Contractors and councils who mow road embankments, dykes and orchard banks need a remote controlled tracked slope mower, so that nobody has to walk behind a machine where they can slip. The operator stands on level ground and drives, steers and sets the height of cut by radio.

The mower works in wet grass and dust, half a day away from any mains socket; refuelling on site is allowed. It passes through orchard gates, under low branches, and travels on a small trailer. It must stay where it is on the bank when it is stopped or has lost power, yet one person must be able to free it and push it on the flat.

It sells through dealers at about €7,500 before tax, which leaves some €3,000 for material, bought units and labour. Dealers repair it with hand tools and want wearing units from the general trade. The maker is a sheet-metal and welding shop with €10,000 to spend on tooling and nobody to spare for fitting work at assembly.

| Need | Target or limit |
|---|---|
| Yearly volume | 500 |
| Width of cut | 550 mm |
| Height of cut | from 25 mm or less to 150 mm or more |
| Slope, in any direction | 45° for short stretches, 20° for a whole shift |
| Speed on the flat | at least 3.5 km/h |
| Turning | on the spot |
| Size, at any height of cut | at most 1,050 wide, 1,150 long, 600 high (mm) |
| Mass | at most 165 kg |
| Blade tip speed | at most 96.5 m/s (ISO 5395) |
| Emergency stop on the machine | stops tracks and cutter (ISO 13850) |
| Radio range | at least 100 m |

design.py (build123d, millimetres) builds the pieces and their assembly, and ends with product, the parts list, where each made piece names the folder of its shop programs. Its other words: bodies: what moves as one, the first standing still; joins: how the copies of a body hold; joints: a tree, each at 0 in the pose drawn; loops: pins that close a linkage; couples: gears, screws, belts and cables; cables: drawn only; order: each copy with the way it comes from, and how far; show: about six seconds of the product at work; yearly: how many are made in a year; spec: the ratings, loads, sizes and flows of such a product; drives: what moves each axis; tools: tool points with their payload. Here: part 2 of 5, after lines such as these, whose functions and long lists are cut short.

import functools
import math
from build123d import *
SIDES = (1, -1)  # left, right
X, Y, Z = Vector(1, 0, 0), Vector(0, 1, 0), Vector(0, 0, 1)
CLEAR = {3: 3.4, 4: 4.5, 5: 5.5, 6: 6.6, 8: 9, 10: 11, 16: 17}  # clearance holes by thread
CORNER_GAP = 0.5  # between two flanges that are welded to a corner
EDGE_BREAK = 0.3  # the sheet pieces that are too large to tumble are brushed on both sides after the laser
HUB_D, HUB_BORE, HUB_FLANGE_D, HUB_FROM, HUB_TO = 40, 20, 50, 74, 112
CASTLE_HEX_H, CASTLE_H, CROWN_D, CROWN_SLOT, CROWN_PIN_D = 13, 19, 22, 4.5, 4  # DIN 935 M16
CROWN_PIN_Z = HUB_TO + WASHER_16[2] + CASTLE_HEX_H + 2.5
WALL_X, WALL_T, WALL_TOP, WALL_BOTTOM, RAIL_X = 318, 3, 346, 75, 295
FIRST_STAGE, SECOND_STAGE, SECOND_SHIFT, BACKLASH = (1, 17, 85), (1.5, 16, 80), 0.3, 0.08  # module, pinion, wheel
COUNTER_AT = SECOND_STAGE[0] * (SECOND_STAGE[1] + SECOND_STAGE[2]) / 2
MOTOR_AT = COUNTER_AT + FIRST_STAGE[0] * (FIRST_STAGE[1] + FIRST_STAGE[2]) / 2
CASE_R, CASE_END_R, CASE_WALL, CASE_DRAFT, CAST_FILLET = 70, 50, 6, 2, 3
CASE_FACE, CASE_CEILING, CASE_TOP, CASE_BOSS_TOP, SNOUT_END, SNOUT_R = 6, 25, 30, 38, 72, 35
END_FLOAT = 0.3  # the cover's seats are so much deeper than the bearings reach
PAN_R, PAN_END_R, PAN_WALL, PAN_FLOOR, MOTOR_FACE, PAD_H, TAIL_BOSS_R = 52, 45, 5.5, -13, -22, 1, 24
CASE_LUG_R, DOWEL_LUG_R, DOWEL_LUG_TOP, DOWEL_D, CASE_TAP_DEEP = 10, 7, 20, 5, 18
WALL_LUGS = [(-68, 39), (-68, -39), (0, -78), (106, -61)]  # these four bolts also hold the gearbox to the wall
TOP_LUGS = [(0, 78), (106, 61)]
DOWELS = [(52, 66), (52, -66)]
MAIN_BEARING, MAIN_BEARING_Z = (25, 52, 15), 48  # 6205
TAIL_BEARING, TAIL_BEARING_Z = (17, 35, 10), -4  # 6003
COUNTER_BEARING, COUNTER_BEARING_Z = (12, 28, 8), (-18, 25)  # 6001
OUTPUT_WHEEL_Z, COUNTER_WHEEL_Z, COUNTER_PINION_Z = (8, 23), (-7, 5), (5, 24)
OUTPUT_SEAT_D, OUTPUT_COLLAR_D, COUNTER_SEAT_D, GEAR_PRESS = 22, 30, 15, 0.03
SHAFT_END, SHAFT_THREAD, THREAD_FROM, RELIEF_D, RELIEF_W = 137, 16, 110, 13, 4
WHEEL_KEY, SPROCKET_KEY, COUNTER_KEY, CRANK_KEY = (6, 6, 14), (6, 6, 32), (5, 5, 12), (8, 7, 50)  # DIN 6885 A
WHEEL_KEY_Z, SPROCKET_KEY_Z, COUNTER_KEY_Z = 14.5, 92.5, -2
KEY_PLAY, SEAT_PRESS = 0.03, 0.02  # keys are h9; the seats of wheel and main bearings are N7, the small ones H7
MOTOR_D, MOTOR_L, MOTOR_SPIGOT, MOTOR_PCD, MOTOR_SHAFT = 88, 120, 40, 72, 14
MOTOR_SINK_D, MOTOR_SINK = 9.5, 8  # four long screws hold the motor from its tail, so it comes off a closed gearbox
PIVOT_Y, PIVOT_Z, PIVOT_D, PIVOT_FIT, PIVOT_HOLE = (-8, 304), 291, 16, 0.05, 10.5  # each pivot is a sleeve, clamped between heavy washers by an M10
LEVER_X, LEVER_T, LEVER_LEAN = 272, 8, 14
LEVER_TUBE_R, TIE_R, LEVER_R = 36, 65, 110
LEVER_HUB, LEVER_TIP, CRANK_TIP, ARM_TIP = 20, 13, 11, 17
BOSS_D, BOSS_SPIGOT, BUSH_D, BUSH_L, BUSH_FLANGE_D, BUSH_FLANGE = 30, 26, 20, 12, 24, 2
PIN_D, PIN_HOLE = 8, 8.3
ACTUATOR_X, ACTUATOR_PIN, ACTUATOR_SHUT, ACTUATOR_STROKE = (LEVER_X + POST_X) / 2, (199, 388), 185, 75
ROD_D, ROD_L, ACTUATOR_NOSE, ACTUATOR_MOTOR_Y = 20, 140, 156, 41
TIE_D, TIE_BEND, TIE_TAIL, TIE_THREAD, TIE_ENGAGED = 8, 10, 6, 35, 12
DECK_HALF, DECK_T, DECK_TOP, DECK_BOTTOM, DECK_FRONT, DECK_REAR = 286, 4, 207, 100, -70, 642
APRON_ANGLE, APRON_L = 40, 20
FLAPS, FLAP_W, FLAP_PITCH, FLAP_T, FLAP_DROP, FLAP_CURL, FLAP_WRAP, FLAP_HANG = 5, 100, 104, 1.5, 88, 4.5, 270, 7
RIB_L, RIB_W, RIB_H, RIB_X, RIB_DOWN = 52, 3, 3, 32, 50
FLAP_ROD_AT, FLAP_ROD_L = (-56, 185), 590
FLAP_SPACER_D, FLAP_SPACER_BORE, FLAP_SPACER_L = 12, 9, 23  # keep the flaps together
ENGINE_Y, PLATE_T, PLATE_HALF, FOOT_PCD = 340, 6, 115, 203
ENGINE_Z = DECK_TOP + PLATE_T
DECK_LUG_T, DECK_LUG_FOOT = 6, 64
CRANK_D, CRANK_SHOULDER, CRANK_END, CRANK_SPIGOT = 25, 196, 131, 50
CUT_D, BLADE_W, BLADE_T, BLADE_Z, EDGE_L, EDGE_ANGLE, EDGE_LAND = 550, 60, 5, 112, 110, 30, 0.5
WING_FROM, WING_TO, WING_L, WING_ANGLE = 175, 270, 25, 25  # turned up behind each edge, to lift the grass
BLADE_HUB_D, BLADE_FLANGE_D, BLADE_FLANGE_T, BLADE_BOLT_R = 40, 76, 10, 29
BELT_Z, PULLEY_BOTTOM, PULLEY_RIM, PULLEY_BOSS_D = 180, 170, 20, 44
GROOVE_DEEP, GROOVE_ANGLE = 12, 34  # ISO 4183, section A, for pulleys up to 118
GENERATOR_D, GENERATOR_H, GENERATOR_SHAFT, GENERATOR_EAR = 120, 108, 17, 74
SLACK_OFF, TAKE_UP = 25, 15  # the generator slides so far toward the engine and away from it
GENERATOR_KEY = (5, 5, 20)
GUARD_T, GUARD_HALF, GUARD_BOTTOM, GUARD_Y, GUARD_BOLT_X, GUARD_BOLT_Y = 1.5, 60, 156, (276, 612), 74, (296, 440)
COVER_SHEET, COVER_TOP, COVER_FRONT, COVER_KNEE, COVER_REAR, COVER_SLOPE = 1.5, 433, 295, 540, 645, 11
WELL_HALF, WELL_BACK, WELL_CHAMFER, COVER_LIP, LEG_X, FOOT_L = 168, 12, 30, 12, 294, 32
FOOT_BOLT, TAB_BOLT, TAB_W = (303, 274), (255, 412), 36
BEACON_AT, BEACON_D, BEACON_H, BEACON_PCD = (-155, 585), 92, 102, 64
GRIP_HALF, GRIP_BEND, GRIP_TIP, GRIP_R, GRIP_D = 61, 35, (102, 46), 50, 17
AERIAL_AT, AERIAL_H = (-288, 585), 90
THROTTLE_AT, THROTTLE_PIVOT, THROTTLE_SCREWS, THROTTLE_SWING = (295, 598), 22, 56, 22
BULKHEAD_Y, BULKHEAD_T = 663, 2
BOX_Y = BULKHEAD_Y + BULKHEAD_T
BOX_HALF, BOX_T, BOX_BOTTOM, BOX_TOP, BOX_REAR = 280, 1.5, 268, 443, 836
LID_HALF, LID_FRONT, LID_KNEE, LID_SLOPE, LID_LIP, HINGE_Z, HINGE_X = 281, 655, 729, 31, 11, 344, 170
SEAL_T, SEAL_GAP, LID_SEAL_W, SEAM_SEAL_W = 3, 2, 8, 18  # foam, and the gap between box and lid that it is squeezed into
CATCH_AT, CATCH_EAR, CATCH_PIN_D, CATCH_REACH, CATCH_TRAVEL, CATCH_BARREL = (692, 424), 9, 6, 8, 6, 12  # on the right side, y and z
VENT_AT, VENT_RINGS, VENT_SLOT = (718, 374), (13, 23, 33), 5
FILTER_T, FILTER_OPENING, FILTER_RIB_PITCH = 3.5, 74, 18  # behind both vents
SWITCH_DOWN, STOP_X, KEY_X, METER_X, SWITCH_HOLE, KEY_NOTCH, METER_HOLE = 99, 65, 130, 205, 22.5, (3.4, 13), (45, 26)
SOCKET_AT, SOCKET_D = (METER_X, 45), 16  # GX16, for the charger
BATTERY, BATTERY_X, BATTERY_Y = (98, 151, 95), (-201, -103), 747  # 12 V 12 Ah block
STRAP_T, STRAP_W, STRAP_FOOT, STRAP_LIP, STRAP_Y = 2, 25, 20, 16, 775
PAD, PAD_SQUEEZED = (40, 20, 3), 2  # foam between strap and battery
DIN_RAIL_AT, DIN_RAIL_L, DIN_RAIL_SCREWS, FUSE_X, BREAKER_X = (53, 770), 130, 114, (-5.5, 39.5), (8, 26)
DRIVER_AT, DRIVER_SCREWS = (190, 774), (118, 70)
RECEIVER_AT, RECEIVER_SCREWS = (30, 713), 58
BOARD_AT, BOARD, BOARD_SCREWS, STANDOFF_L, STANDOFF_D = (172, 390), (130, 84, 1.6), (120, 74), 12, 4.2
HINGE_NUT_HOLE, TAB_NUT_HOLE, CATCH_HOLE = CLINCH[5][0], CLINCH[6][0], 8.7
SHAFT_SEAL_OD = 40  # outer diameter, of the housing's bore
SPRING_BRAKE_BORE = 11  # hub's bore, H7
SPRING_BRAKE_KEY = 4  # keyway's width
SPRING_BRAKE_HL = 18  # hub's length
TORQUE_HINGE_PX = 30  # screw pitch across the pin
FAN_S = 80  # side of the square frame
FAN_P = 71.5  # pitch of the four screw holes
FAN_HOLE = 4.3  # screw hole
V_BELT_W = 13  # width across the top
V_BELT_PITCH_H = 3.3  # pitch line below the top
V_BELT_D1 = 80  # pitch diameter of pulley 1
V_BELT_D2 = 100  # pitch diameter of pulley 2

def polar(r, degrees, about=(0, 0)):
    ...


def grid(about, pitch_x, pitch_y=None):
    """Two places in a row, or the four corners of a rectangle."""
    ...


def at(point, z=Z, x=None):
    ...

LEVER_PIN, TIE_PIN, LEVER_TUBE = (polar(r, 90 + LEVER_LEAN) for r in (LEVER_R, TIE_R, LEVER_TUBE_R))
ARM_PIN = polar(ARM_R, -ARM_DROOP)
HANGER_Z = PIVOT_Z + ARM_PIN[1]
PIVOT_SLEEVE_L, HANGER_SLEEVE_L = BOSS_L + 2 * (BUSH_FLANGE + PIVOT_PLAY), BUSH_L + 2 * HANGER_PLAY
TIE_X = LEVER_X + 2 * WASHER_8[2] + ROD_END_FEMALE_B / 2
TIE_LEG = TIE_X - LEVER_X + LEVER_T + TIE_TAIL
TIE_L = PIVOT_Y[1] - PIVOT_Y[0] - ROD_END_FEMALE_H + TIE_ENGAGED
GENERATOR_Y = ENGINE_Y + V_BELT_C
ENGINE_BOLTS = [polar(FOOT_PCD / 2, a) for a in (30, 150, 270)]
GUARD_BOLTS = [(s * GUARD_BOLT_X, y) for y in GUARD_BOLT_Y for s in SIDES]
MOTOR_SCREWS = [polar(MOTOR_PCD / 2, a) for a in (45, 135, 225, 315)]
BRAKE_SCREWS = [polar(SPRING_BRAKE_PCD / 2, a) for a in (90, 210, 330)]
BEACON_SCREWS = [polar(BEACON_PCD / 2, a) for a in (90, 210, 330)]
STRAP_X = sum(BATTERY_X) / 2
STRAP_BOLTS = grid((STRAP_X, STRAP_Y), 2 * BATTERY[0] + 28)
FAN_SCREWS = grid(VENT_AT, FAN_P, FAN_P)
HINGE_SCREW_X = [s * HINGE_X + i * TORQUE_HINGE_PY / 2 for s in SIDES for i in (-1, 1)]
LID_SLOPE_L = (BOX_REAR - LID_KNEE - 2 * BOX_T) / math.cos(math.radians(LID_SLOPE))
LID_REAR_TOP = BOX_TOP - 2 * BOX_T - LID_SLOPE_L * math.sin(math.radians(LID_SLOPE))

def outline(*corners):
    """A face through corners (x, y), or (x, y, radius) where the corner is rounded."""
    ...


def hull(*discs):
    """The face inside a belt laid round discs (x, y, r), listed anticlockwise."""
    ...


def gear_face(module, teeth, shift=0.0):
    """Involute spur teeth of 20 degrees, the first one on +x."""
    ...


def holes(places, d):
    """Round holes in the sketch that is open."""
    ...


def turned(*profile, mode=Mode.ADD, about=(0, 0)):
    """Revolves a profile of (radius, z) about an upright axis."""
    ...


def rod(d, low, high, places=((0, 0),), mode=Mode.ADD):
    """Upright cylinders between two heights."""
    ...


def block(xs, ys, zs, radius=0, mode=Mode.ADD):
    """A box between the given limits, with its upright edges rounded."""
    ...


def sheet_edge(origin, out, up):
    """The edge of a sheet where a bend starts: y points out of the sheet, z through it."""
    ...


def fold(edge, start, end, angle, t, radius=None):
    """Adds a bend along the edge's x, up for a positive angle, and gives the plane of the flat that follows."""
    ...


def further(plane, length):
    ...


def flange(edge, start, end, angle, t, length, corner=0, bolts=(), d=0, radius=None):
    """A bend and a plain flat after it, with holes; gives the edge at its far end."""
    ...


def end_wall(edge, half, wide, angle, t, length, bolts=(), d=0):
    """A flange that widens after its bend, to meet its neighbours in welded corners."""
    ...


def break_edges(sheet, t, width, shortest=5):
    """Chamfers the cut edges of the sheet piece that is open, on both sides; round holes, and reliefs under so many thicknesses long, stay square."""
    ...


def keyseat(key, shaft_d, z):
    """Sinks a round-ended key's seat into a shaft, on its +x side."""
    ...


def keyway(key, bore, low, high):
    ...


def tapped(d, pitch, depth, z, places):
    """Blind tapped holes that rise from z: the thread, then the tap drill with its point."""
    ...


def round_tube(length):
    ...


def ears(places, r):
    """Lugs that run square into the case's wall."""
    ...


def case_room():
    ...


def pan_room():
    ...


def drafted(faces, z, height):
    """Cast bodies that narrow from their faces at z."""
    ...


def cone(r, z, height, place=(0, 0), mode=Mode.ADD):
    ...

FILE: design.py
def case_body(stock=0):
    """The casting's outside, with stock on the joint."""
    joint = CASE_FACE - stock
    with BuildPart() as body:
        drafted([hull((0, 0, CASE_R), (MOTOR_AT, 0, CASE_END_R))], joint, CASE_TOP - joint)
        fillet(body.edges().group_by(Axis.Z)[-1], 4)
        cone(SNOUT_R, CASE_CEILING, SNOUT_END - CASE_CEILING)
        cone(21, CASE_CEILING, CASE_BOSS_TOP - CASE_CEILING, (COUNTER_AT, 0))
        fillet(body.faces().filter_by(Plane.XY).sort_by(Axis.Z)[1].inner_wires().edges(), CAST_FILLET)
        drafted(ears(WALL_LUGS + TOP_LUGS, CASE_LUG_R), joint, CASE_TOP + 2 - joint)
        drafted(ears(DOWELS, DOWEL_LUG_R), joint, DOWEL_LUG_TOP - joint)
    return body.part


def case_core(stock=0):
    joint = CASE_FACE - stock
    with BuildPart() as core:
        drafted([case_room()], joint, CASE_CEILING - joint)
        fillet(core.edges().group_by(Axis.Z)[-1], 2)
        cone(MAIN_BEARING[1] / 2 + 2, CASE_CEILING, MAIN_BEARING_Z - 2 - CASE_CEILING)
    return core.part


def make_gear_case():
    with BuildPart() as case:
        add(case_body())
        add(case_core(), mode=Mode.SUBTRACT)
        main, counter, top = MAIN_BEARING[1], COUNTER_BEARING[1], COUNTER_BEARING_Z[1] + COUNTER_BEARING[2]
        rod(main - SEAT_PRESS, CASE_CEILING, MAIN_BEARING_Z + MAIN_BEARING[2], mode=Mode.SUBTRACT)
        rod(SHAFT_SEAL_OD, CASE_CEILING, SNOUT_END, mode=Mode.SUBTRACT)
        rod(counter, CASE_CEILING, top, [(COUNTER_AT, 0)], Mode.SUBTRACT)
        rod(counter - 6, top, top + 1, [(COUNTER_AT, 0)], Mode.SUBTRACT)  # clears the inner ring
        tapped(8, 1.25, CASE_TAP_DEEP, CASE_FACE, WALL_LUGS + TOP_LUGS)
        rod(DOWEL_D, CASE_FACE, CASE_TOP, DOWELS, Mode.SUBTRACT)
    return case.part


def cover_body(stock=0):
    """The casting's outside, with stock on the joint, the bolts' pads and the motor's face."""
    top = CASE_FACE + stock
    with BuildPart() as body:
        drafted([hull((0, 0, CASE_R), (MOTOR_AT, 0, CASE_END_R)), *ears(WALL_LUGS + TOP_LUGS, CASE_LUG_R), *ears(DOWELS, DOWEL_LUG_R)], top, PAD_H - top)
        drafted([hull((COUNTER_AT, 0, PAN_R), (MOTOR_AT, 0, PAN_END_R))], PAD_H, MOTOR_FACE - stock - PAD_H)
        fillet(body.faces().filter_by(Plane.XY).sort_by(Axis.Z)[1].inner_wires().edges(), 2)
        for place in WALL_LUGS + TOP_LUGS:
            cone(CASE_LUG_R - 1, PAD_H, -stock - PAD_H, place)
        drafted([hull((0, 0, TAIL_BOSS_R), (COUNTER_AT, 0, TAIL_BOSS_R))], PAD_H, TAIL_BEARING_Z - 6 - PAD_H)
    return body.part


def cover_core(stock=0):
    top = CASE_FACE + stock
    with BuildPart() as core:
        drafted([pan_room()], top, PAN_FLOOR - top)
        fillet(core.edges().group_by(Axis.Z)[0], 2)
        cone(20, PAN_FLOOR - 1, COUNTER_BEARING_Z[0] + COUNTER_BEARING[2] - PAN_FLOOR + 1, (COUNTER_AT, 0), Mode.SUBTRACT)
    return core.part


def make_gear_cover():
    with BuildPart() as cover:
        add(cover_body())
        add(cover_core(), mode=Mode.SUBTRACT)
        for (_, d, _), z, place in ((TAIL_BEARING, TAIL_BEARING_Z, (0, 0)), (COUNTER_BEARING, COUNTER_BEARING_Z[0], (COUNTER_AT, 0))):
            rod(d, z - END_FLOAT, CASE_FACE, [place], Mode.SUBTRACT)
            rod(d - 6, z - 1, z, [place], Mode.SUBTRACT)  # clears the inner ring
        rod(MOTOR_SPIGOT, MOTOR_FACE, 0, [(MOTOR_AT, 0)], Mode.SUBTRACT)
        rod(5, MOTOR_FACE, 0, [(MOTOR_AT + x, y) for x, y in MOTOR_SCREWS], Mode.SUBTRACT)  # tapped M5
        rod(CLEAR[8], 0, CASE_FACE, WALL_LUGS + TOP_LUGS, Mode.SUBTRACT)
        rod(DOWEL_D + 0.05, 0, CASE_FACE, DOWELS, Mode.SUBTRACT)
    return cover.part


def shaft_profile(steps):
    """(radius, z) from steps (diameter, z at its far end), the first of which gives the near end; each step leads in by 0.5."""
    points, (last, z) = [(0, steps[0][1])], steps[0]
    for k, (d, end) in enumerate(steps[1:], 1):
        after = steps[k + 1][0] if k + 1 < len(steps) else 0
        points += [(d / 2 - 0.5, z), (d / 2, z + 0.5)] if d > last + 1 else [(d / 2, z)]
        points += [(d / 2, end - 0.5), (d / 2 - 0.5, end)] if d > after + 1 else [(d / 2, end)]
        last, z = d, end
    return [*points, (0, z)]


OUTPUT_STEPS = [(0, TAIL_BEARING_Z), (TAIL_BEARING[0] + 0.01, TAIL_BEARING_Z + TAIL_BEARING[2]), (OUTPUT_SEAT_D + GEAR_PRESS, OUTPUT_WHEEL_Z[1]), (OUTPUT_COLLAR_D, MAIN_BEARING_Z),
                (MAIN_BEARING[0] + 0.01, HUB_FROM), (HUB_BORE - 0.02, THREAD_FROM), (RELIEF_D, THREAD_FROM + RELIEF_W), (SHAFT_THREAD, SHAFT_END)]
PINION_D = SECOND_STAGE[0] * (SECOND_STAGE[1] + 2 + 2 * SECOND_SHIFT)
COUNTER_STEPS = [(0, COUNTER_BEARING_Z[0]), (COUNTER_BEARING[0] + 0.01, COUNTER_BEARING_Z[0] + COUNTER_BEARING[2]), (COUNTER_SEAT_D + GEAR_PRESS, COUNTER_PINION_Z[0]), (PINION_D, COUNTER_PINION_Z[1]),
                 (COUNTER_SEAT_D + 1, COUNTER_BEARING_Z[1]), (COUNTER_BEARING[0] + 0.01, COUNTER_BEARING_Z[1] + COUNTER_BEARING[2])]


def make_output_shaft():
    with BuildPart() as shaft:
        turned(*shaft_profile(OUTPUT_STEPS))
        keyseat(WHEEL_KEY, OUTPUT_SEAT_D, WHEEL_KEY_Z)
        keyseat(SPROCKET_KEY, HUB_BORE, SPROCKET_KEY_Z)
        with Locations((0, 0, CROWN_PIN_Z)):
            Cylinder(CROWN_PIN_D / 2, HUB_BORE, rotation=(0, 90, 0), mode=Mode.SUBTRACT)
    return shaft.part


def cut_teeth(module, teeth, shift, low, high):
    """Takes the gaps between the teeth out of a blank."""
    ring = Face(Wire.make_circle(module * (teeth / 2 + 3)), [gear_face(module, teeth, shift).outer_wire()])
    extrude(Pos(0, 0, low) * ring, amount=high - low, dir=Z, mode=Mode.SUBTRACT)


def make_countershaft():
    with BuildPart() as shaft:
        turned(*shaft_profile(COUNTER_STEPS))
        cut_teeth(*SECOND_STAGE[:2], SECOND_SHIFT, *COUNTER_PINION_Z)
        keyseat(COUNTER_KEY, COUNTER_SEAT_D, COUNTER_KEY_Z)
    return shaft.part


def spur_wheel(stage, shift, zs, bore, key):
    with BuildPart() as wheel:
        extrude(Pos(0, 0, zs[0]) * gear_face(stage[0], stage[2], shift), amount=zs[1] - zs[0], dir=Z)
        turned((0, zs[0]), (bore / 2, zs[0]), (bore / 2, zs[1] - 0.5), (bore / 2 + 0.5, zs[1]), (0, zs[1]), mode=Mode.SUBTRACT)
        keyway(key, bore, *zs)
    return wheel.part


def make_output_wheel():
    return spur_wheel(SECOND_STAGE, -SECOND_SHIFT, OUTPUT_WHEEL_Z, OUTPUT_SEAT_D, WHEEL_KEY)


def make_counter_wheel():
    return spur_wheel(FIRST_STAGE, 0, COUNTER_WHEEL_Z, COUNTER_SEAT_D, COUNTER_KEY)


def make_motor_stator():
    """Bought: brushless motor with a face flange on z = 0, its body below, and a steel tail plate for the brake."""
    r = MOTOR_D / 2
    with BuildPart() as stator:
        turned((MOTOR_SHAFT / 2 + 0.1, 3), (MOTOR_SPIGOT / 2 - 0.52, 3), (MOTOR_SPIGOT / 2 - 0.02, 2.5), (MOTOR_SPIGOT / 2 - 0.02, 0), (r, 0), (r, -16), (r - 1.5, -16), (r - 1.5, 16 - MOTOR_L), (r, 16 - MOTOR_L),
               (r, -MOTOR_L), (MOTOR_SHAFT / 2 + 0.1, -MOTOR_L), (MOTOR_SHAFT / 2 + 0.1, 18 - MOTOR_L), (24, 18 - MOTOR_L), (24, -18), (MOTOR_SHAFT / 2 + 0.1, -18))
        rod(CLEAR[5], -MOTOR_L, 0, MOTOR_SCREWS, Mode.SUBTRACT)
        rod(MOTOR_SINK_D, -MOTOR_L, MOTOR_SINK - MOTOR_L, MOTOR_SCREWS, Mode.SUBTRACT)
        rod(4, -MOTOR_L, 12 - MOTOR_L, [(x, -y) for x, y in BRAKE_SCREWS], Mode.SUBTRACT)
        block((-r - 18, -r + 4), (-14, 14), (20 - MOTOR_L, 48 - MOTOR_L), 2)  # the leads' outlet
    return stator.part


def make_motor_rotor():
    """Its shaft ends in the first pinion, and has a keyed tail for the brake."""
    low = COUNTER_WHEEL_Z[0] - 2 - MOTOR_FACE
    with BuildPart() as rotor:
        rod(MOTOR_SHAFT, 0.5 - MOTOR_L, low)
        rod(47, 19 - MOTOR_L, -19)
        rod(SPRING_BRAKE_BORE, -MOTOR_L - SPRING_BRAKE_HL, 1 - MOTOR_L)
        block((-SPRING_BRAKE_KEY / 2, SPRING_BRAKE_KEY / 2), (-SPRING_BRAKE_BORE / 2 - 1.5, 0), (-MOTOR_L - 16, -MOTOR_L - 2))
        extrude(Pos(0, 0, low) * gear_face(*FIRST_STAGE[:2]), amount=COUNTER_WHEEL_Z[1] - MOTOR_FACE - low, dir=Z)
    return rotor.part


# ---------------------------------------------------------------- deck lift

def lift_lever(reach, tip, pins):
    """A bell crank about its pivot."""
    with BuildPart() as lever:
        with BuildSketch():
            add(hull((0, 0, LEVER_HUB), (*polar(reach, 90 + LEVER_LEAN), tip)))
            add(hull((0, 0, LEVER_HUB), (*ARM_PIN, ARM_TIP)))
            holes([(0, 0)], PIVOT_HOLE)
            holes([ARM_PIN], BUSH_D)
            holes(pins, PIN_HOLE)
        extrude(amount=LEVER_T)
    return lever.part


def make_front_lever():
    return lift_lever(LEVER_R, LEVER_TIP, [TIE_PIN, LEVER_PIN])


def make_rear_crank():
    return lift_lever(TIE_R, CRANK_TIP, [TIE_PIN])


def make_lever_tube():
    return round_tube(2 * (LEVER_X - LEVER_T))


def lift_sleeve(length):
    """Turns in the bushes, and takes the bolt's clamp."""
    bore, outer = PIVOT_HOLE / 2, (PIVOT_D - PIVOT_FIT) / 2
    with BuildPart() as sleeve:
        turned((bore, 0), (outer - 0.3, 0), (outer, 0.3), (outer, length - 0.3), (outer - 0.3, length), (bore, length))
    return sleeve.part


def make_pivot_sleeve():
    return lift_sleeve(PIVOT_SLEEVE_L)


def make_hanger_sleeve():
    return lift_sleeve(HANGER_SLEEVE_L)


TIE_PIN_HOLE = TIE_X - (LEVER_X - LEVER_T) + 2.8  # the split pin's hole, from the rod's axis


def make_tie_rod():
    """Runs along +y to its M8 thread; the short leg points to -x."""
    with BuildPart() as tie:
        with BuildLine() as path:
            FilletPolyline((-TIE_LEG, 0), (0, 0), (0, TIE_L), radius=TIE_BEND)
        with BuildSketch(Plane.YZ.offset(-TIE_LEG)):
            Circle(TIE_D / 2)
        sweep(path=path.line)
        rod(2, -TIE_D, TIE_D, [(-TIE_PIN_HOLE, 0)], Mode.SUBTRACT)
    return tie.part


def make_actuator_case():
    """Bought: about its rear pin, which is along y; the rod leaves along +x and the motor lies at +y."""
    with BuildPart() as case:
        with BuildSketch(Plane.YZ.offset(-11)):
            Circle(ROD_D / 2)
        extrude(amount=28)
        with BuildSketch(Plane.YZ.offset(16)):
            add(hull((0, 0, 20), (ACTUATOR_MOTOR_Y, 0, 21)))
        gearbox = extrude(amount=24)
        chamfer(gearbox.edges().group_by(Axis.X)[0], 2)
        with BuildSketch(Plane.YZ.offset(30)):  # the seam of the gearbox's cover
            add(hull((0, 0, 21), (ACTUATOR_MOTOR_Y, 0, 22)))
            add(hull((0, 0, 19.4), (ACTUATOR_MOTOR_Y, 0, 20.4)), mode=Mode.SUBTRACT)
        extrude(amount=1, mode=Mode.SUBTRACT)
        with BuildSketch(Plane.YZ.offset(40)):
            RectangleRounded(36, 32, 10)
            with Locations(*grid((0, 0), 12, 32), *grid((0, 0), 36, 8)):  # the extrusion's grooves
                Rectangle(1.5, 1.5, mode=Mode.SUBTRACT)
        extrude(amount=ACTUATOR_NOSE - 48)
        with BuildSketch(Plane.YZ.offset(40)):
            with Locations((ACTUATOR_MOTOR_Y, 0)):
                Circle(19)
        extrude(amount=88)
        with BuildSketch(Plane.YZ.offset(128)):
            with Locations((ACTUATOR_MOTOR_Y, 0)):
                Circle(6)
                with PolarLocations(13.5, 2, start_angle=90):  # the motor's two screws
                    Circle(2.5)
        extrude(amount=2)
        with BuildSketch(Plane.YZ.offset(ACTUATOR_SHUT - ROD_L)):
            Circle(ROD_D / 2 + 0.1)
        extrude(amount=ROD_L, mode=Mode.SUBTRACT)
        Cylinder(PIN_HOLE / 2, ROD_D, rotation=(90, 0, 0), mode=Mode.SUBTRACT)
    return case.part


def make_actuator_cap():
    """The plastic nose that guides and wipes the rod."""
    with BuildPart() as cap:
        with BuildSketch(Plane.YZ.offset(ACTUATOR_NOSE - 8)):
            RectangleRounded(37, 33, 10)
            holes([(0, 0)], ROD_D + 0.1)
        extrude(amount=8)
        chamfer(cap.faces().sort_by(Axis.X)[-1].outer_wire().edges(), 1.5)
    return cap.part


def make_actuator_rod():
    """About its pin."""
    with BuildPart() as ram:
        with BuildSketch(Plane.YZ.offset(-ROD_L)):
            Circle(ROD_D / 2)
        extrude(amount=ROD_L + 13)
        chamfer(ram.edges().group_by(Axis.X)[-1], 1)
        with BuildSketch(Plane.YZ.offset(13)):
            Circle(2.5)
        extrude(amount=-2, mode=Mode.SUBTRACT)
        Cylinder(PIN_HOLE / 2, ROD_D, rotation=(90, 0, 0), mode=Mode.SUBTRACT)
    return ram.part


# ---------------------------------------------------------------- deck and cutter

def make_deck(edge_break=EDGE_BREAK):
    """Skirts and rear wall reach below the blade, and are welded together at both corners."""
    t, low = DECK_T, DECK_TOP - DECK_T
    half, rear, bend = DECK_HALF - 2 * t, DECK_REAR - 2 * t, DECK_TOP - 2 * t
    with BuildPart() as deck:
        with BuildSketch(Plane.XY.offset(low)):
            add(outline((-half, DECK_FRONT), (half, DECK_FRONT), (half, rear), (-half, rear)))
            holes([(0, ENGINE_Y)], CRANK_SPIGOT + 10)
            holes([(x, ENGINE_Y + y) for x, y in ENGINE_BOLTS], CLEAR[8])
            holes(GUARD_BOLTS, CLEAR[8])
            for x, d in ((0, 30), (-GENERATOR_EAR, CLEAR[8]), (GENERATOR_EAR, CLEAR[8])):  # the generator slides to tension its belt
                with Locations((x, GENERATOR_Y + (TAKE_UP - SLACK_OFF) / 2)):
                    SlotCenterToCenter(SLACK_OFF + TAKE_UP, d, rotation=90, mode=Mode.SUBTRACT)
        extrude(amount=t)
        flange(sheet_edge((0, DECK_FRONT, low), -Y, Z), -half, half, -APRON_ANGLE, t, APRON_L, corner=2)
        end_wall(sheet_edge((0, rear, low), Y, Z), half, DECK_HALF - t - CORNER_GAP, -90, t, bend - DECK_BOTTOM)
        for s in SIDES:
            first, last = DECK_FRONT + t, rear - t
            skirt = [(first, bend), (last, bend), (last, bend - t), (DECK_REAR, bend - t, 2), (DECK_REAR, DECK_BOTTOM, 2), (-12, DECK_BOTTOM, 45), (-52, 142, 60), (-88, 189, 3), (-76, bend - t, 2), (first, bend - t)]
            with BuildSketch(fold(sheet_edge((s * half, 0, low), X * s, Z), -s * first, -s * last, -90, t)):
                add(outline(*[(-s * c[0], bend - c[1], *c[2:]) for c in skirt]))
                holes([(-s * FLAP_ROD_AT[0], bend - FLAP_ROD_AT[1])], PIN_HOLE + 0.2)
            extrude(amount=t)
        break_edges(deck, t, edge_break)
    return deck.part


def make_engine_plate():
    """Stiffens the deck under the engine."""
    with BuildPart() as plate:
        with BuildSketch():
            RectangleRounded(2 * PLATE_HALF, 2 * PLATE_HALF, 50)
            holes([(0, 0)], CRANK_SPIGOT + 0.5)
            holes(ENGINE_BOLTS, CLEAR[8])
            holes([(x, y - ENGINE_Y) for x, y in GUARD_BOLTS], 5)  # tapped M5
        extrude(amount=PLATE_T)
    return plate.part


def make_deck_lug():
    """About its pin."""
    low = DECK_TOP - HANGER_Z
    with BuildPart() as lug:
        with BuildSketch():
            add(outline((-DECK_LUG_FOOT / 2, low), (DECK_LUG_FOOT / 2, low), (DECK_LUG_FOOT / 2, low + 5), (14, ARM_TIP, 14), (-14, ARM_TIP, 14), (-DECK_LUG_FOOT / 2, low + 5)))
            holes([(0, 0)], PIVOT_HOLE)
        extrude(amount=DECK_LUG_T)
    return lug.part


def rib_hood(z):
    """The shape of the two pressed ribs that stand on the plane z."""
    with BuildPart() as hood:
        with BuildSketch(Plane.XY.offset(z)):
            with Locations(*grid((0, -RIB_DOWN), 2 * RIB_X)):
                RectangleRounded(RIB_W + 2 * RIB_H, RIB_L + 2 * RIB_H, RIB_H + 1)
        extrude(amount=RIB_H, taper=45)
    return hood.part


def make_flap():
    """Hangs toward -y from its curl, whose axis is x; the ribs face +z."""
    back = -FLAP_CURL - FLAP_T
    with BuildPart() as flap:
        with BuildSketch(Plane.XY.offset(back)):
            add(outline((-FLAP_W / 2, 0), (-FLAP_W / 2, -FLAP_DROP, 5), (FLAP_W / 2, -FLAP_DROP, 5), (FLAP_W / 2, 0)))
        extrude(amount=FLAP_T)
        add(rib_hood(back + FLAP_T))
        add(rib_hood(back), mode=Mode.SUBTRACT)
        fold(sheet_edge((0, 0, back), Y, Z), -FLAP_W / 2, FLAP_W / 2, FLAP_WRAP, FLAP_T, FLAP_CURL)
    return flap.part


FLAP_PIN_X = DECK_HALF + 3


def make_flap_rod():
    with BuildPart() as bar:
        rod(PIN_D, -FLAP_ROD_L / 2, FLAP_ROD_L / 2)
        chamfer(bar.edges().filter_by(GeomType.CIRCLE), 0.5)
        with Locations(*[(0, 0, s * FLAP_PIN_X) for s in SIDES]):
            Cylinder(1, PIN_D, rotation=(0, 90, 0), mode=Mode.SUBTRACT)
    return bar.part


def make_flap_spacer():
    with BuildPart() as tube:
        rod(FLAP_SPACER_D, 0, FLAP_SPACER_L)
        rod(FLAP_SPACER_BORE, 0, FLAP_SPACER_L, mode=Mode.SUBTRACT)
    return tube.part


def make_belt_guard():
    """A tray under the deck that keeps grass off the belt."""
    t, top = GUARD_T, DECK_TOP - DECK_T
    half, front, rear, rise = GUARD_HALF - 2 * t, GUARD_Y[0] + 2 * t, GUARD_Y[1] - 2 * t, top - GUARD_BOTTOM - 4 * t
    with BuildPart() as guard:
        with BuildSketch(Plane.XY.offset(GUARD_BOTTOM)):
            add(outline((-half, front), (half, front), (half, rear), (-half, rear)))
            holes([(0, ENGINE_Y)], BLADE_HUB_D + 6)
        extrude(amount=t)
        for y, out in ((front, -Y), (rear, Y)):
            flange(sheet_edge((0, y, GUARD_BOTTOM), out, Z), -half + t, half - t, 90, t, rise + t)
        for s in SIDES:
            edge = flange(sheet_edge((s * half, 0, GUARD_BOTTOM), X * s, Z), -s * (front + t), -s * (rear - t), 90, t, rise)
            for y in GUARD_BOLT_Y:
                flange(edge, -s * (y - 14), -s * (y + 14), -90, t, 22, corner=4, bolts=[(-s * y, GUARD_BOLT_X - GUARD_HALF - t)], d=CLEAR[5])
    return guard.part


def groove_profile(pitch_d):
    """An A-section groove to ISO 4183, from below: (radius, z)."""
    r, mouth = pitch_d / 2 + V_BELT_PITCH_H, V_BELT_W / 2
    floor = mouth - GROOVE_DEEP * math.tan(math.radians(GROOVE_ANGLE / 2))
    return [(r, BELT_Z - mouth), (r - GROOVE_DEEP, BELT_Z - floor), (r - GROOVE_DEEP, BELT_Z + floor), (r, BELT_Z + mouth)]

def pulley(pitch_d, bore, key):
    r, top = pitch_d / 2 + V_BELT_PITCH_H, PULLEY_BOTTOM + PULLEY_RIM
    with BuildPart() as wheel:
        turned((bore / 2, PULLEY_BOTTOM), (r, PULLEY_BOTTOM), *groove_profile(pitch_d), (r, top), (PULLEY_BOSS_D / 2, top), (PULLEY_BOSS_D / 2, CRANK_SHOULDER), (bore / 2 + 0.5, CRANK_SHOULDER), (bore / 2, CRANK_SHOULDER - 0.5))
        keyway(key, bore, PULLEY_BOTTOM, CRANK_SHOULDER)
    return wheel.part


def make_engine_pulley():
    return pulley(V_BELT_D2, CRANK_D, CRANK_KEY)


def make_generator_pulley():
    return pulley(V_BELT_D1, GENERATOR_SHAFT, GENERATOR_KEY)


def make_blade_hub():
    low, bore = BLADE_Z + BLADE_T, CRANK_D / 2
    with BuildPart() as hub:
        turned((bore, low), (BLADE_FLANGE_D / 2, low), (BLADE_FLANGE_D / 2, low + BLADE_FLANGE_T), (BLADE_HUB_D / 2, low + BLADE_FLANGE_T, 2), (BLADE_HUB_D / 2, PULLEY_BOTTOM), (bore + 0.5, PULLEY_BOTTOM), (bore, PULLEY_BOTTOM - 0.5))
        keyway(CRANK_KEY, CRANK_D, low, PULLEY_BOTTOM)
        rod(8, low, low + BLADE_FLANGE_T, [(0, i * BLADE_BOLT_R) for i in (-1, 1)], Mode.SUBTRACT)  # tapped M8
    return hub.part


def make_blade():
    """Along x; it turns clockwise seen from above. Each arm has a ground edge in front and a wing behind."""
    tip, half, waist = CUT_D / 2, BLADE_W / 2, CUT_D / 2 - EDGE_L
    neck = half - 10
    arm = [(50, -half), (waist, -neck), (waist, -half), (tip + 1, -half), (tip + 1, neck), (waist, neck), (50, half)]
    with BuildPart() as blade:
        with BuildSketch():
            add(outline(*[(s * x, s * y) for s in SIDES for x, y in arm]))
            Circle(tip, mode=Mode.INTERSECT)
            holes([(0, 0)], 10.2)
            holes(grid((0, 0), 2 * BLADE_BOLT_R), CLEAR[8])
        extrude(amount=BLADE_T)
        run = (BLADE_T - EDGE_LAND) / math.tan(math.radians(EDGE_ANGLE))
        for s in SIDES:
            flange(sheet_edge((0, s * neck, 0), Y * s, Z), WING_FROM, WING_TO, WING_ANGLE, BLADE_T, WING_L, corner=4, radius=2 * BLADE_T)
            extrude(Plane.YZ.offset(s * waist) * outline((-s * half, EDGE_LAND), (-s * (half - run), BLADE_T), (-s * half, BLADE_T)), amount=EDGE_L, dir=X * s, mode=Mode.SUBTRACT)
    return blade.part


def make_generator_body():
    """Bought: permanent-magnet alternator that stands on two tapped ears."""
    r = GENERATOR_D / 2
    with BuildPart() as body:
        with BuildSketch():
            add(hull((-GENERATOR_EAR, 0, 12), (0, 0, r)))
            add(hull((GENERATOR_EAR, 0, 12), (0, 0, r)))
            holes(grid((0, 0), 2 * GENERATOR_EAR), 8)
        extrude(amount=14)
        turned((0, 14), (r - 2, 14), (r - 2, 34), (r, 34), (r, 72), (r - 2, 72), (r - 2, GENERATOR_H - 6, 10), (20, GENERATOR_H - 6), (20, GENERATOR_H), (0, GENERATOR_H))
        with Locations((0, 0, GENERATOR_H - 6)), PolarLocations(42, 12):
            Box(20, 7, 12, mode=Mode.SUBTRACT)  # cooling slots
        block((-r - 8, 8 - r), (-16, 16), (76, 96), 2)  # three-pole plug
        rod(24.2, 0, 90, mode=Mode.SUBTRACT)
    return body.part


def make_generator_shaft():
    with BuildPart() as shaft:
        rod(24, CRANK_SHOULDER - DECK_TOP, 89.8)
        rod(GENERATOR_SHAFT - 0.02, PULLEY_BOTTOM + 1 - DECK_TOP, 0)
        keyseat(GENERATOR_KEY, GENERATOR_SHAFT, BELT_Z + 4 - DECK_TOP)
        rod(6, PULLEY_BOTTOM - DECK_TOP, PULLEY_BOTTOM + 17 - DECK_TOP, mode=Mode.SUBTRACT)
    return shaft.part


# ---------------------------------------------------------------- engine: bought whole, about its crankshaft on the mounting face

SHROUD_R, SHROUD_TOP, SHROUD_SKIRT, SHROUD_NOSE, NOSE_HALF = 126, 210, 160, -232, 81
RECOIL_R, RECOIL_TOP_R, RECOIL_TOP = 102, 80, 260
CORD_EYE, GRIP_NECK = (-52, 72, 251), (18, -80, 0)
CYLINDER_X, CYLINDER_Z, CLEANER_SEAM = 18, 86, 152
CLEANER_KNOB, TANK_CAP, STARTER_AT, DIPSTICK_AT = (127, -145), (112, 112), (-126, 52), (134, 28)


def make_engine_block():
    """Sump, crankcase, finned cylinder and head."""
    with BuildPart() as engine:
        turned((0, -12), (CRANK_SPIGOT / 2, -12), (CRANK_SPIGOT / 2, 0), (112, 0), (112, 16), (96, 20), (100, 58), (106, 58), (106, 68), (100, 68), (94, 135, 12), (60, 135), (60, SHROUD_SKIRT), (0, SHROUD_SKIRT))
        block((CYLINDER_X - 40, CYLINDER_X + 40), (-205, -70), (CYLINDER_Z - 36, SHROUD_SKIRT), 10)
        for k in range(9):
            block((CYLINDER_X - 60, CYLINDER_X + 56), (-178 + 9 * k, -175 + 9 * k), (CYLINDER_Z - 50, CYLINDER_Z + 52), 1)
        block((CYLINDER_X - 58, CYLINDER_X + 56), (-215, -184), (CYLINDER_Z - 42, SHROUD_SKIRT), 8)
        block((-120, CYLINDER_X - 55), (-204, -186), (CYLINDER_Z - 18, CYLINDER_Z + 10), 4)  # exhaust port
        block((CYLINDER_X + 50, 86), (-200, -172), (CYLINDER_Z - 14, CYLINDER_Z + 14), 4)  # inlet
        with BuildSketch(Plane.XZ.offset(215)):  # the shroud's two screws
            with Locations(*grid((CYLINDER_X + 4, 146), 62)):
                RegularPolygon(7, 6)
        extrude(amount=7)
        rod(30.2, -12, 150, mode=Mode.SUBTRACT)
        rod(8, 0, 16, ENGINE_BOLTS, Mode.SUBTRACT)
    return engine.part


def make_crankshaft():
    with BuildPart() as shaft:
        rod(30, CRANK_SHOULDER - ENGINE_Z, 149.8)
        rod(CRANK_D - 0.02, CRANK_END - ENGINE_Z, 0)
        keyseat(CRANK_KEY, CRANK_D, PULLEY_BOTTOM - 4 - ENGINE_Z)
        rod(10, CRANK_END - ENGINE_Z, CRANK_END + 30 - ENGINE_Z, mode=Mode.SUBTRACT)
    return shaft.part


def make_engine_shroud():
    """The fan housing: round over the flywheel, with a ribbed nose that falls toward the cylinder head."""
    fall = math.degrees(math.atan2(17, -SHROUD_NOSE - 100))
    slope = Plane((0, -100, SHROUD_TOP), x_dir=X, z_dir=(0, *polar(1, 90 + fall)))
    with BuildPart() as shroud:
        with BuildSketch(Plane.XY.offset(SHROUD_SKIRT)):
            add(outline((-NOSE_HALF - 6, SHROUD_NOSE, 22), (NOSE_HALF, SHROUD_NOSE, 16), (NOSE_HALF, -92, 10), (SHROUD_R, -62, 20), (SHROUD_R, 82, 14), (64, 82, 8), (50, SHROUD_R - 14, 14), (-SHROUD_R, SHROUD_R - 14, 100), (-SHROUD_R, -70, 150)))
        extrude(amount=SHROUD_TOP - SHROUD_SKIRT)
        extrude(Plane.YZ * outline((SHROUD_NOSE - 33, SHROUD_TOP - 17 * 1.25), (-100, SHROUD_TOP, 100), (SHROUD_R, SHROUD_TOP), (SHROUD_R, 300), (SHROUD_NOSE - 33, 300)), amount=150, both=True, mode=Mode.SUBTRACT)
        fillet([e for e in shroud.edges() if e.bounding_box().min.Z > SHROUD_SKIRT + 20 and e.bounding_box().size.X < 190], 7)
        with BuildSketch(slope.offset(-1)):
            add(outline((-62, -108, 6), (22, -108, 6), (44, -6, 6), (-88, -6, 6)))
        extrude(amount=5, taper=35)
        with BuildSketch(slope.offset(3)):
            add(outline((-52, -92, 2), (-42, -92, 2), (-58, -14, 4), (-76, -14, 4)))
            add(outline((-8, -92, 2), (2, -92, 2), (6, -14, 4), (-12, -14, 4)))
        extrude(amount=3, taper=30)
        block((SHROUD_R - 1, SHROUD_R + 1.5), (-22, 42), (180, 196))  # the rating plate's pad
    return shroud.part


def make_recoil_starter():
    """A slotted cone on the shroud, with a screw at each of its six pillars and the cord's eye at its rear."""
    lean = math.degrees(math.atan2(RECOIL_R - 4 - RECOIL_TOP_R, RECOIL_TOP - SHROUD_TOP - 8))
    with BuildPart() as recoil:
        turned((RECOIL_R - 9, SHROUD_TOP), (RECOIL_R, SHROUD_TOP), (RECOIL_R, SHROUD_TOP + 5), (RECOIL_R - 4, SHROUD_TOP + 5), (RECOIL_TOP_R, RECOIL_TOP - 3, 4), (62, RECOIL_TOP - 2), (60, RECOIL_TOP), (0, RECOIL_TOP),
               (0, SHROUD_TOP + 1), (64, SHROUD_TOP + 1), (64, RECOIL_TOP - 7), (RECOIL_TOP_R - 3, RECOIL_TOP - 7))
        middle = (RECOIL_R - 4 + RECOIL_TOP_R) / 2 - 2
        with Locations(*[Rot(0, 0, 60 * k + 5 + 11.5 * i) * Pos(middle, 0, SHROUD_TOP + 25) * Rot(0, -lean, 0) for k in range(6) for i in (-1.5, -0.5, 0.5, 1.5)]):
            Box(14, 14, 35, mode=Mode.SUBTRACT)
        for rise in (-10.5, -3.5, 3.5, 10.5):  # the rings of the grille
            r, z = middle + 0.6 - rise * math.tan(math.radians(lean)), SHROUD_TOP + 25 + rise
            turned((r - 1.5, z - 0.8), (r, z - 0.8), (r, z + 0.8), (r - 1.5, z + 0.8))
        rod(12, SHROUD_TOP + 2, SHROUD_TOP + 13, [polar(RECOIL_R - 4, 35 + 60 * k) for k in range(6)])
        block((CORD_EYE[0] - 8, CORD_EYE[0] + 8), (CORD_EYE[1] - 22, CORD_EYE[1]), (CORD_EYE[2] - 8, CORD_EYE[2] + 4), 3)
    return recoil.part


def make_starter_grip():
    """A ring large enough for a gloved hand, turned up at +x, with the cord's neck at -y."""
    corners = [(-GRIP_HALF, 0), (GRIP_BEND, 0), GRIP_TIP]
    with BuildPart() as grip:
        with BuildLine() as loop:
            FilletPolyline(*[(x, way * GRIP_HALF, z) for way in (-1, 1) for x, z in corners[::-way]], radius=GRIP_R, close=True)
        with BuildSketch(Plane.XZ):
            with Locations((-GRIP_HALF, 0)):
                Circle(GRIP_D / 2)
        sweep(path=loop.wire())
        with Locations(Location((GRIP_NECK[0], GRIP_NECK[1] + 10, 0), (90, 0, 0))):
            Cylinder(GRIP_D / 2 - 1, 20)
            Cylinder(2, 20, mode=Mode.SUBTRACT)  # the cord is knotted in here
    return grip.part


def make_air_cleaner():
    plan = outline((NOSE_HALF + 4, SHROUD_NOSE, 16), (178, SHROUD_NOSE + 12, 72), (178, -95, 16), (NOSE_HALF + 4, -95, 16))
    with BuildPart() as cleaner:
        with BuildSketch(Plane.XY.offset(135)):
            add(plan)
        extrude(amount=72)
        fillet(cleaner.edges().group_by(Axis.Z)[-1], 15)
        chamfer(cleaner.edges().group_by(Axis.Z)[0], 3)
        with BuildSketch(Plane.XY.offset(CLEANER_SEAM)):  # where the cover meets its base
            add(Face(plan.outer_wire().offset_2d(1), [plan.outer_wire().offset_2d(-1)]))
        extrude(amount=1.2, mode=Mode.SUBTRACT)
        rod(16, 207, 212, [CLEANER_KNOB])
        with BuildSketch(Plane.XY.offset(212)):  # the cover's knob
            with Locations(CLEANER_KNOB):
                Circle(20)
                with PolarLocations(22, 6):
                    Circle(6, mode=Mode.SUBTRACT)
        extrude(amount=14)
    return cleaner.part


def make_carburettor():
    with BuildPart() as carburettor:
        block((86, 132), (-208, -164), (CYLINDER_Z - 16, CYLINDER_Z + 18), 6)
        turned((0, 36), (19, 36, 6), (21, CYLINDER_Z - 16), (0, CYLINDER_Z - 16), about=(110, -186))  # float bowl
        block((132, 160), (-204, -168), (CYLINDER_Z - 14, 135), 10)  # elbow to the air cleaner
        block((96, 104), (-190, -150), (CYLINDER_Z + 18, CYLINDER_Z + 28), 2)  # throttle lever
    return carburettor.part


def make_valve_cover():
    with BuildPart() as cover:
        with BuildSketch(Plane.XZ.offset(215)):
            with Locations((CYLINDER_X, CYLINDER_Z)):
                RectangleRounded(106, 80, 10)
        extrude(amount=4)
        with BuildSketch(Plane.XZ.offset(219)):
            with Locations((CYLINDER_X, CYLINDER_Z)):
                RectangleRounded(86, 68, 16)
        extrude(amount=27, taper=8)
        fillet(cover.edges().group_by(Axis.Y)[0], 6)
        with BuildSketch(Plane.XZ.offset(219)):
            with Locations(*grid((CYLINDER_X, CYLINDER_Z), 92, 66)):
                RegularPolygon(5.5, 6)
        extrude(amount=6)
    return cover.part


def make_muffler():
    """In its guard."""
    with BuildPart() as muffler:
        block((-186, -120), (-224, -84), (30, 138))
        fillet(muffler.edges(), 12)
        with BuildSketch(Plane.XZ.offset(224)):
            with Locations((-153, 72)):
                Circle(14)
                Circle(9, mode=Mode.SUBTRACT)
        extrude(amount=-10, mode=Mode.SUBTRACT)
        with Locations(*[(-186, -190 + 18 * k, 84) for k in range(5)]):
            Box(6, 7, 64, mode=Mode.SUBTRACT)
    return muffler.part


def make_plug_cap():
    with BuildPart() as cap:
        block((CYLINDER_X - 84, CYLINDER_X - 58), (-206, -190), (120, 136), 3)
        with Locations(at((-72, -214, 122), (-0.35, -0.55, -0.75))):
            Cylinder(8, 44)
    return cap.part


def make_fuel_tank():
    with BuildPart() as tank:
        with BuildSketch(Plane.XY.offset(SHROUD_SKIRT - 45)):
            add(outline((-110, SHROUD_R - 14, 8), (54, SHROUD_R - 14), (68, 84), (146, 84, 12), (146, 158, 24), (-110, 158, 20)))
        extrude(amount=82)
        chamfer(tank.edges().group_by(Axis.Z)[-1], 4)
        rod(42, SHROUD_SKIRT + 37, 206, [TANK_CAP])
        with BuildSketch(Plane.XY.offset(206)):  # the filler cap
            with Locations(TANK_CAP):
                Circle(27)
                with PolarLocations(30, 8):
                    Circle(6, mode=Mode.SUBTRACT)
        extrude(amount=26)
    return tank.part


def make_starter_motor():
    """With its solenoid, on a bracket under the shroud."""
    with BuildPart() as starter:
        turned((0, 40), (26, 40, 5), (26, 128), (20, 134), (20, SHROUD_SKIRT), (0, SHROUD_SKIRT), about=(STARTER_AT[0], STARTER_AT[1]))
        block((STARTER_AT[0] - 14, STARTER_AT[0] + 14), (STARTER_AT[1] + 20, STARTER_AT[1] + 48), (70, 110), 5)
    return starter.part


def make_dipstick():
    with BuildPart() as stick:
        block((106, DIPSTICK_AT[0] + 10), (DIPSTICK_AT[1] - 28, DIPSTICK_AT[1] + 10), (58, 68), 2)
        turned((0, 68), (10, 68), (10, 132), (19, 132), (19, 146), (13, 146), (13, 141), (0, 141), about=DIPSTICK_AT)
    return stick.part


# ---------------------------------------------------------------- covers and box

def make_top_cover(edge_break=EDGE_BREAK):
    t, low = COVER_SHEET, COVER_TOP - COVER_SHEET
    half, tab_y = WALL_X - 2 * t, BULKHEAD_Y - 2 * t
    slope_l = (COVER_KNEE - COVER_FRONT - 2 * t) / math.cos(math.radians(COVER_SLOPE))
    leg = COVER_TOP - 2 * t - slope_l * math.sin(math.radians(COVER_SLOPE)) - WALL_TOP - 2 * t
    arm = WELL_HALF + WELL_CHAMFER
    with BuildPart() as cover:
        with BuildSketch(Plane.XY.offset(low)):
            add(outline((-half, COVER_KNEE), (half, COVER_KNEE), (half, COVER_REAR), (-half, COVER_REAR)))
            with Locations(*grid((0, (COVER_REAR + tab_y) / 2), 2 * TAB_BOLT[0])):
                Rectangle(TAB_W, tab_y - COVER_REAR)
            holes([(BEACON_AT[0] + x, BEACON_AT[1] + y) for x, y in BEACON_SCREWS], CLEAR[4])
            holes([BEACON_AT, AERIAL_AT], CLEAR[10])
            holes([(THROTTLE_AT[0], THROTTLE_AT[1] + i * THROTTLE_SCREWS / 2) for i in (-1, 1)], CLEAR[5])
            with Locations(THROTTLE_AT):
                SlotOverall(40, 6, rotation=90, mode=Mode.SUBTRACT)
        extrude(amount=t)
        slope = fold(sheet_edge((0, COVER_KNEE, low), -Y, Z), -half, half, -COVER_SLOPE, t)
        with BuildSketch(slope):
            right = [(half, 0), (half, slope_l), (arm, slope_l), (WELL_HALF, slope_l - WELL_CHAMFER, 6), (WELL_HALF, WELL_BACK, 10)]
            add(outline(*right, *[(-c[0], *c[1:]) for c in right[::-1]]))
        extrude(amount=t)
        for s in SIDES:
            flange(sheet_edge((s * TAB_BOLT[0], tab_y, low), Y, Z), -TAB_W / 2, TAB_W / 2, -90, t, low - t - TAB_BOLT[1] + 12, corner=4, bolts=[(0, low - t - TAB_BOLT[1])], d=TAB_NUT_HOLE)
            flange(sheet_edge((s * half, 0, low), X * s, Z), -s * (COVER_KNEE + t), -s * COVER_REAR, -90, t, COVER_LIP + 2, corner=1)
            flange(sheet_edge(slope.from_local_coords((s * half, 0, 0)), slope.x_dir * s, slope.z_dir), -s * t, -s * (slope_l - t), -90, t, COVER_LIP + 2, corner=1)
            front = fold(further(slope, slope_l), s * arm, s * (half - t), COVER_SLOPE - 90, t)
            with BuildSketch(front):
                add(outline(*[(s * x, y) for x, y in ((arm, 0), (half - t, 0), (half - t, COVER_LIP + 6), (WALL_X - 2, COVER_LIP + 6), (WALL_X - 2, leg), (LEG_X, leg), (LEG_X, COVER_LIP), (arm, COVER_LIP))]))
            extrude(amount=t)
            flange(further(front, leg), s * LEG_X, s * (WALL_X - 2), 90, t, FOOT_L, corner=4, bolts=[(s * FOOT_BOLT[0], COVER_FRONT - t - FOOT_BOLT[1])], d=CLEAR[6])
        break_edges(cover, t, edge_break)
    return cover.part


def vent_slots():
    """Rings of curved slots, left standing on a cross."""
    with BuildSketch() as vent:
        for r in VENT_RINGS[::-1]:
            Circle(r + VENT_SLOT / 2)
            Circle(r - VENT_SLOT / 2, mode=Mode.SUBTRACT)
        for turn in (45, 135):
            Rectangle(100, VENT_SLOT, rotation=turn, mode=Mode.SUBTRACT)
    return vent.sketch


def make_box(edge_break=EDGE_BREAK):
    """Floor, sides and rear wall, welded at the corners."""
    t, bend = BOX_T, BOX_BOTTOM + 2 * BOX_T
    half, rear, top, end = BOX_HALF - 2 * t, BOX_REAR - 2 * t, BOX_TOP - t - SEAL_GAP, BOX_REAR - t - CORNER_GAP
    side = [(BOX_Y, bend), (rear - t, bend), (rear - t, bend + t), (end, bend + t), (end, top - (end - LID_KNEE) * math.tan(math.radians(LID_SLOPE)), 3), (LID_KNEE, top, 3), (BOX_Y, top)]
    vent = vent_slots()
    with BuildPart() as tub:
        with BuildSketch(Plane.XY.offset(BOX_BOTTOM)):
            add(outline((-half, BOX_Y), (half, BOX_Y), (half, rear), (-half, rear)))
            holes(STRAP_BOLTS, CLEAR[6])
            holes(grid(DIN_RAIL_AT, DIN_RAIL_SCREWS) + grid(DRIVER_AT, *DRIVER_SCREWS) + grid(RECEIVER_AT, RECEIVER_SCREWS), CLEAR[5])
        extrude(amount=t)
        end_wall(sheet_edge((0, rear, BOX_BOTTOM), Y, Z), half - t, BOX_HALF, 90, t, HINGE_Z - SEAL_GAP / 2 - bend, [(x, HINGE_Z - TORQUE_HINGE_PX / 2 - bend) for x in HINGE_SCREW_X], HINGE_NUT_HOLE)
        for s in SIDES:
            with BuildSketch(fold(sheet_edge((s * half, 0, BOX_BOTTOM), X * s, Z), -s * BOX_Y, -s * (rear - t), 90, t)):
                add(outline(*[(-s * c[0], c[1] - bend, *c[2:]) for c in side]))
                with Locations((-s * VENT_AT[0], VENT_AT[1] - bend)):
                    add(vent, mode=Mode.SUBTRACT)
                holes([(-s * y, z - bend) for y, z in FAN_SCREWS], CLEAR[4])
                if s < 0:
                    holes([(CATCH_AT[0], CATCH_AT[1] - bend)], CLEAR[CATCH_PIN_D])
            extrude(amount=t)
        break_edges(tub, t, edge_break, shortest=3)  # the ends of the vents' slots too
    return tub.part


def lid_panel():
    """The outer face of the lid's slope, where the switches sit: y runs down it."""
    normal = Vector(0, *polar(1, 90 - LID_SLOPE))
    return Plane(Vector(0, LID_KNEE, BOX_TOP - 2 * BOX_T) + normal * 2 * BOX_T, x_dir=X, z_dir=normal)


def make_lid(edge_break=EDGE_BREAK):
    """Its lips overhang the box."""
    t, low, front = BOX_T, BOX_TOP - BOX_T, LID_FRONT + 2 * BOX_T
    first, last, (catch_y, catch_z) = front + t, LID_KNEE - 2 * t, CATCH_AT
    down = low - t - catch_z
    ear = [(catch_y + 20, LID_LIP), (catch_y + 10, down + CATCH_EAR, 6), (catch_y - 10, down + CATCH_EAR, 6), (catch_y - 20, LID_LIP)]
    with BuildPart() as lid:
        with BuildSketch(Plane.XY.offset(low)):
            add(outline((-LID_HALF, front), (LID_HALF, front), (LID_HALF, LID_KNEE), (-LID_HALF, LID_KNEE)))
        extrude(amount=t)
        flange(sheet_edge((0, front, low), -Y, Z), -LID_HALF + t, LID_HALF - t, -90, t, BOX_TOP - 2 * t - COVER_TOP - 0.5)
        slope = fold(sheet_edge((0, LID_KNEE, low), Y, Z), -LID_HALF, LID_HALF, -LID_SLOPE, t)
        with BuildSketch(slope):
            Rectangle(2 * LID_HALF, LID_SLOPE_L, align=(Align.CENTER, Align.MIN))
            holes([(STOP_X, SWITCH_DOWN), (KEY_X, SWITCH_DOWN)], SWITCH_HOLE)
            holes([SOCKET_AT], SOCKET_D + 0.4)
            with Locations((KEY_X, SWITCH_DOWN)):
                Rectangle(*KEY_NOTCH, align=(Align.CENTER, Align.MAX), mode=Mode.SUBTRACT)
            with Locations((METER_X, SWITCH_DOWN - 10)):
                Rectangle(*METER_HOLE, mode=Mode.SUBTRACT)
        extrude(amount=t)
        flange(further(slope, LID_SLOPE_L), -LID_HALF + t, LID_HALF - t, LID_SLOPE - 90, t, LID_REAR_TOP - HINGE_Z - SEAL_GAP / 2, bolts=[(x, LID_REAR_TOP - HINGE_Z - TORQUE_HINGE_PX / 2) for x in HINGE_SCREW_X], d=HINGE_NUT_HOLE)
        flange(sheet_edge((LID_HALF, 0, low), X, Z), -first, -last, -90, t, LID_LIP, corner=1)
        with BuildSketch(fold(sheet_edge((-LID_HALF, 0, low), -X, Z), first, last, -90, t)):
            add(outline((first, 0), (last, 0), (last, LID_LIP, 1), *ear, (first, LID_LIP, 1)))
            holes([(catch_y, down)], CATCH_HOLE)
        extrude(amount=t)
        for s in SIDES:
            flange(sheet_edge(slope.from_local_coords((s * LID_HALF, 0, 0)), X * s, slope.z_dir), -s * 2 * t, -s * (LID_SLOPE_L - t), -90, t, LID_LIP, corner=1)
        break_edges(lid, t, edge_break)
    return lid.part


def make_lid_seal():
    """Bought: foam tape under the lid, where the bulkhead and the box's sides press into it; at its free thickness."""
    low, front, lean = BOX_TOP - BOX_T, (BULKHEAD_Y + BOX_Y - LID_SEAL_W) / 2, math.tan(math.radians(LID_SLOPE / 2))
    knees = [(LID_KNEE + (BOX_T - depth) * lean, low - depth) for depth in (0, SEAL_T)]
    ends = [polar(LID_SLOPE_L - SEAL_T + depth * lean, -LID_SLOPE, knee) for depth, knee in zip((0, -SEAL_T), knees)]
    with BuildPart() as seal:
        block((-LID_HALF, LID_HALF), (front, front + LID_SEAL_W), (low - SEAL_T, low))
        for s in SIDES:
            extrude(Plane.YZ.offset(s * LID_HALF) * outline((front, low), (*knees[0], BOX_T), *ends, knees[1], (front, low - SEAL_T)), amount=LID_SEAL_W, dir=-X * s)
    return seal.part


def make_seam_seal():
    """Bought: a foam tee along x. Its back sticks inside the box's rear wall, and its tongue fills the seam at the hinges."""
    upper = [(BOX_T, SEAL_T / 2), (0, SEAL_T / 2), (0, SEAM_SEAL_W / 2), (-SEAL_T, SEAM_SEAL_W / 2)]
    with BuildPart() as seal:
        extrude(Plane.YZ * outline(*upper, *[(y, -z) for y, z in upper[::-1]]), amount=BOX_HALF - BOX_T - 0.5, both=True)
    return seal.part


def make_vent_filter():
    """Bought: a ribbed frame for the fan's screws."""
    with BuildSketch() as openings:
        Circle(FILTER_OPENING / 2)
        with GridLocations(FILTER_RIB_PITCH, 0, 3, 1):
            Rectangle(1.5, FAN_S, mode=Mode.SUBTRACT)
        with GridLocations(0, FILTER_RIB_PITCH, 1, 3):
            Rectangle(FAN_S, 1.5, mode=Mode.SUBTRACT)
    with BuildPart() as frame:
        with BuildSketch():
            RectangleRounded(FAN_S, FAN_S, 3.5)
            add(openings.sketch, mode=Mode.SUBTRACT)
            holes(grid((0, 0), FAN_P, FAN_P), FAN_HOLE)
        extrude(amount=FILTER_T)
    return frame.part


def make_catch_barrel():
    """Bought: clinched into the lid's ear, whose outer face is z = 0; its serrated shank bites into the sheet, and its spring is inside."""
    bore, shank = CATCH_PIN_D / 2 + 0.05, CATCH_HOLE / 2 + 0.04
    with BuildPart() as barrel:
        turned((bore, 0.1 - BOX_T), (shank, 0.1 - BOX_T), (shank, 0), (7, 0), (7, CATCH_BARREL - 1), (6, CATCH_BARREL), (bore, CATCH_BARREL))
    return barrel.part


def make_catch_pin():
    """Its knob draws it out of the box's side, and is the handle that lifts the lid."""
    r, top = CATCH_PIN_D / 2, CATCH_BARREL + 16
    with BuildPart() as pin:
        turned((0, -CATCH_REACH), (r - 1, -CATCH_REACH), (r, 1 - CATCH_REACH), (r, CATCH_BARREL), (7, CATCH_BARREL), (7, top - 9), (12.5, top - 6, 2), (12.5, top, 3), (0, top))
    return pin.part


def make_battery_strap():
    """Holds both batteries to the floor through foam pads, with lips over their ends."""
    top = BATTERY[2] + PAD_SQUEEZED
    t, half, middle, reach = STRAP_T, BATTERY[0] - STRAP_T + 0.3, BATTERY_Y - STRAP_Y, BATTERY[1] / 2 - STRAP_T + 0.3
    with BuildPart() as strap:
        with BuildSketch(Plane.XY.offset(top)):
            Rectangle(2 * half, STRAP_W)
            with Locations(*grid((0, middle), BATTERY[0])):
                Rectangle(STRAP_W, 2 * reach)
        extrude(amount=t)
        for s in SIDES:
            for x, _ in grid((0, 0), BATTERY[0]):
                flange(sheet_edge((x, middle + s * reach, top), Y * s, Z), -STRAP_W / 2, STRAP_W / 2, -90, t, STRAP_LIP, corner=4)
            edge = flange(sheet_edge((s * half, 0, top), X * s, Z), -STRAP_W / 2, STRAP_W / 2, -90, t, top - 3 * t)
            flange(edge, -STRAP_W / 2, STRAP_W / 2, 90, t, STRAP_FOOT, corner=4, bolts=[(0, STRAP_BOLTS[1][0] - STRAP_X - half - 3 * t)], d=CLEAR[6])
    return strap.part


def make_control_board():
    with BuildPart() as board:
        with BuildSketch():
            RectangleRounded(*BOARD[:2], 3)
            holes(grid((0, 0), *BOARD_SCREWS), 3.2)
        extrude(amount=BOARD[2])
    return board.part


# ---------------------------------------------------------------- bought electrical units and fittings

def make_battery():
    w, l, h = BATTERY
    with BuildPart() as battery:
        block((-w / 2 + 0.6, w / 2 - 0.6), (-l / 2 + 0.6, l / 2 - 0.6), (0, h - 14), 4)
        block((-w / 2, w / 2), (-l / 2, l / 2), (h - 14, h), 4)
        chamfer(battery.edges().group_by(Axis.Z)[-1], 1.5)
        for x in (-28, 28):
            block((x - 6, x + 6), (-l / 2 + 34, -l / 2 + 46), (h, h + 6), 1)
    return battery.part


def make_battery_pad():
    """It hangs from its sticky face, at its free thickness."""
    with BuildPart() as pad:
        Box(*PAD, align=(Align.CENTER, Align.CENTER, Align.MAX))
    return pad.part
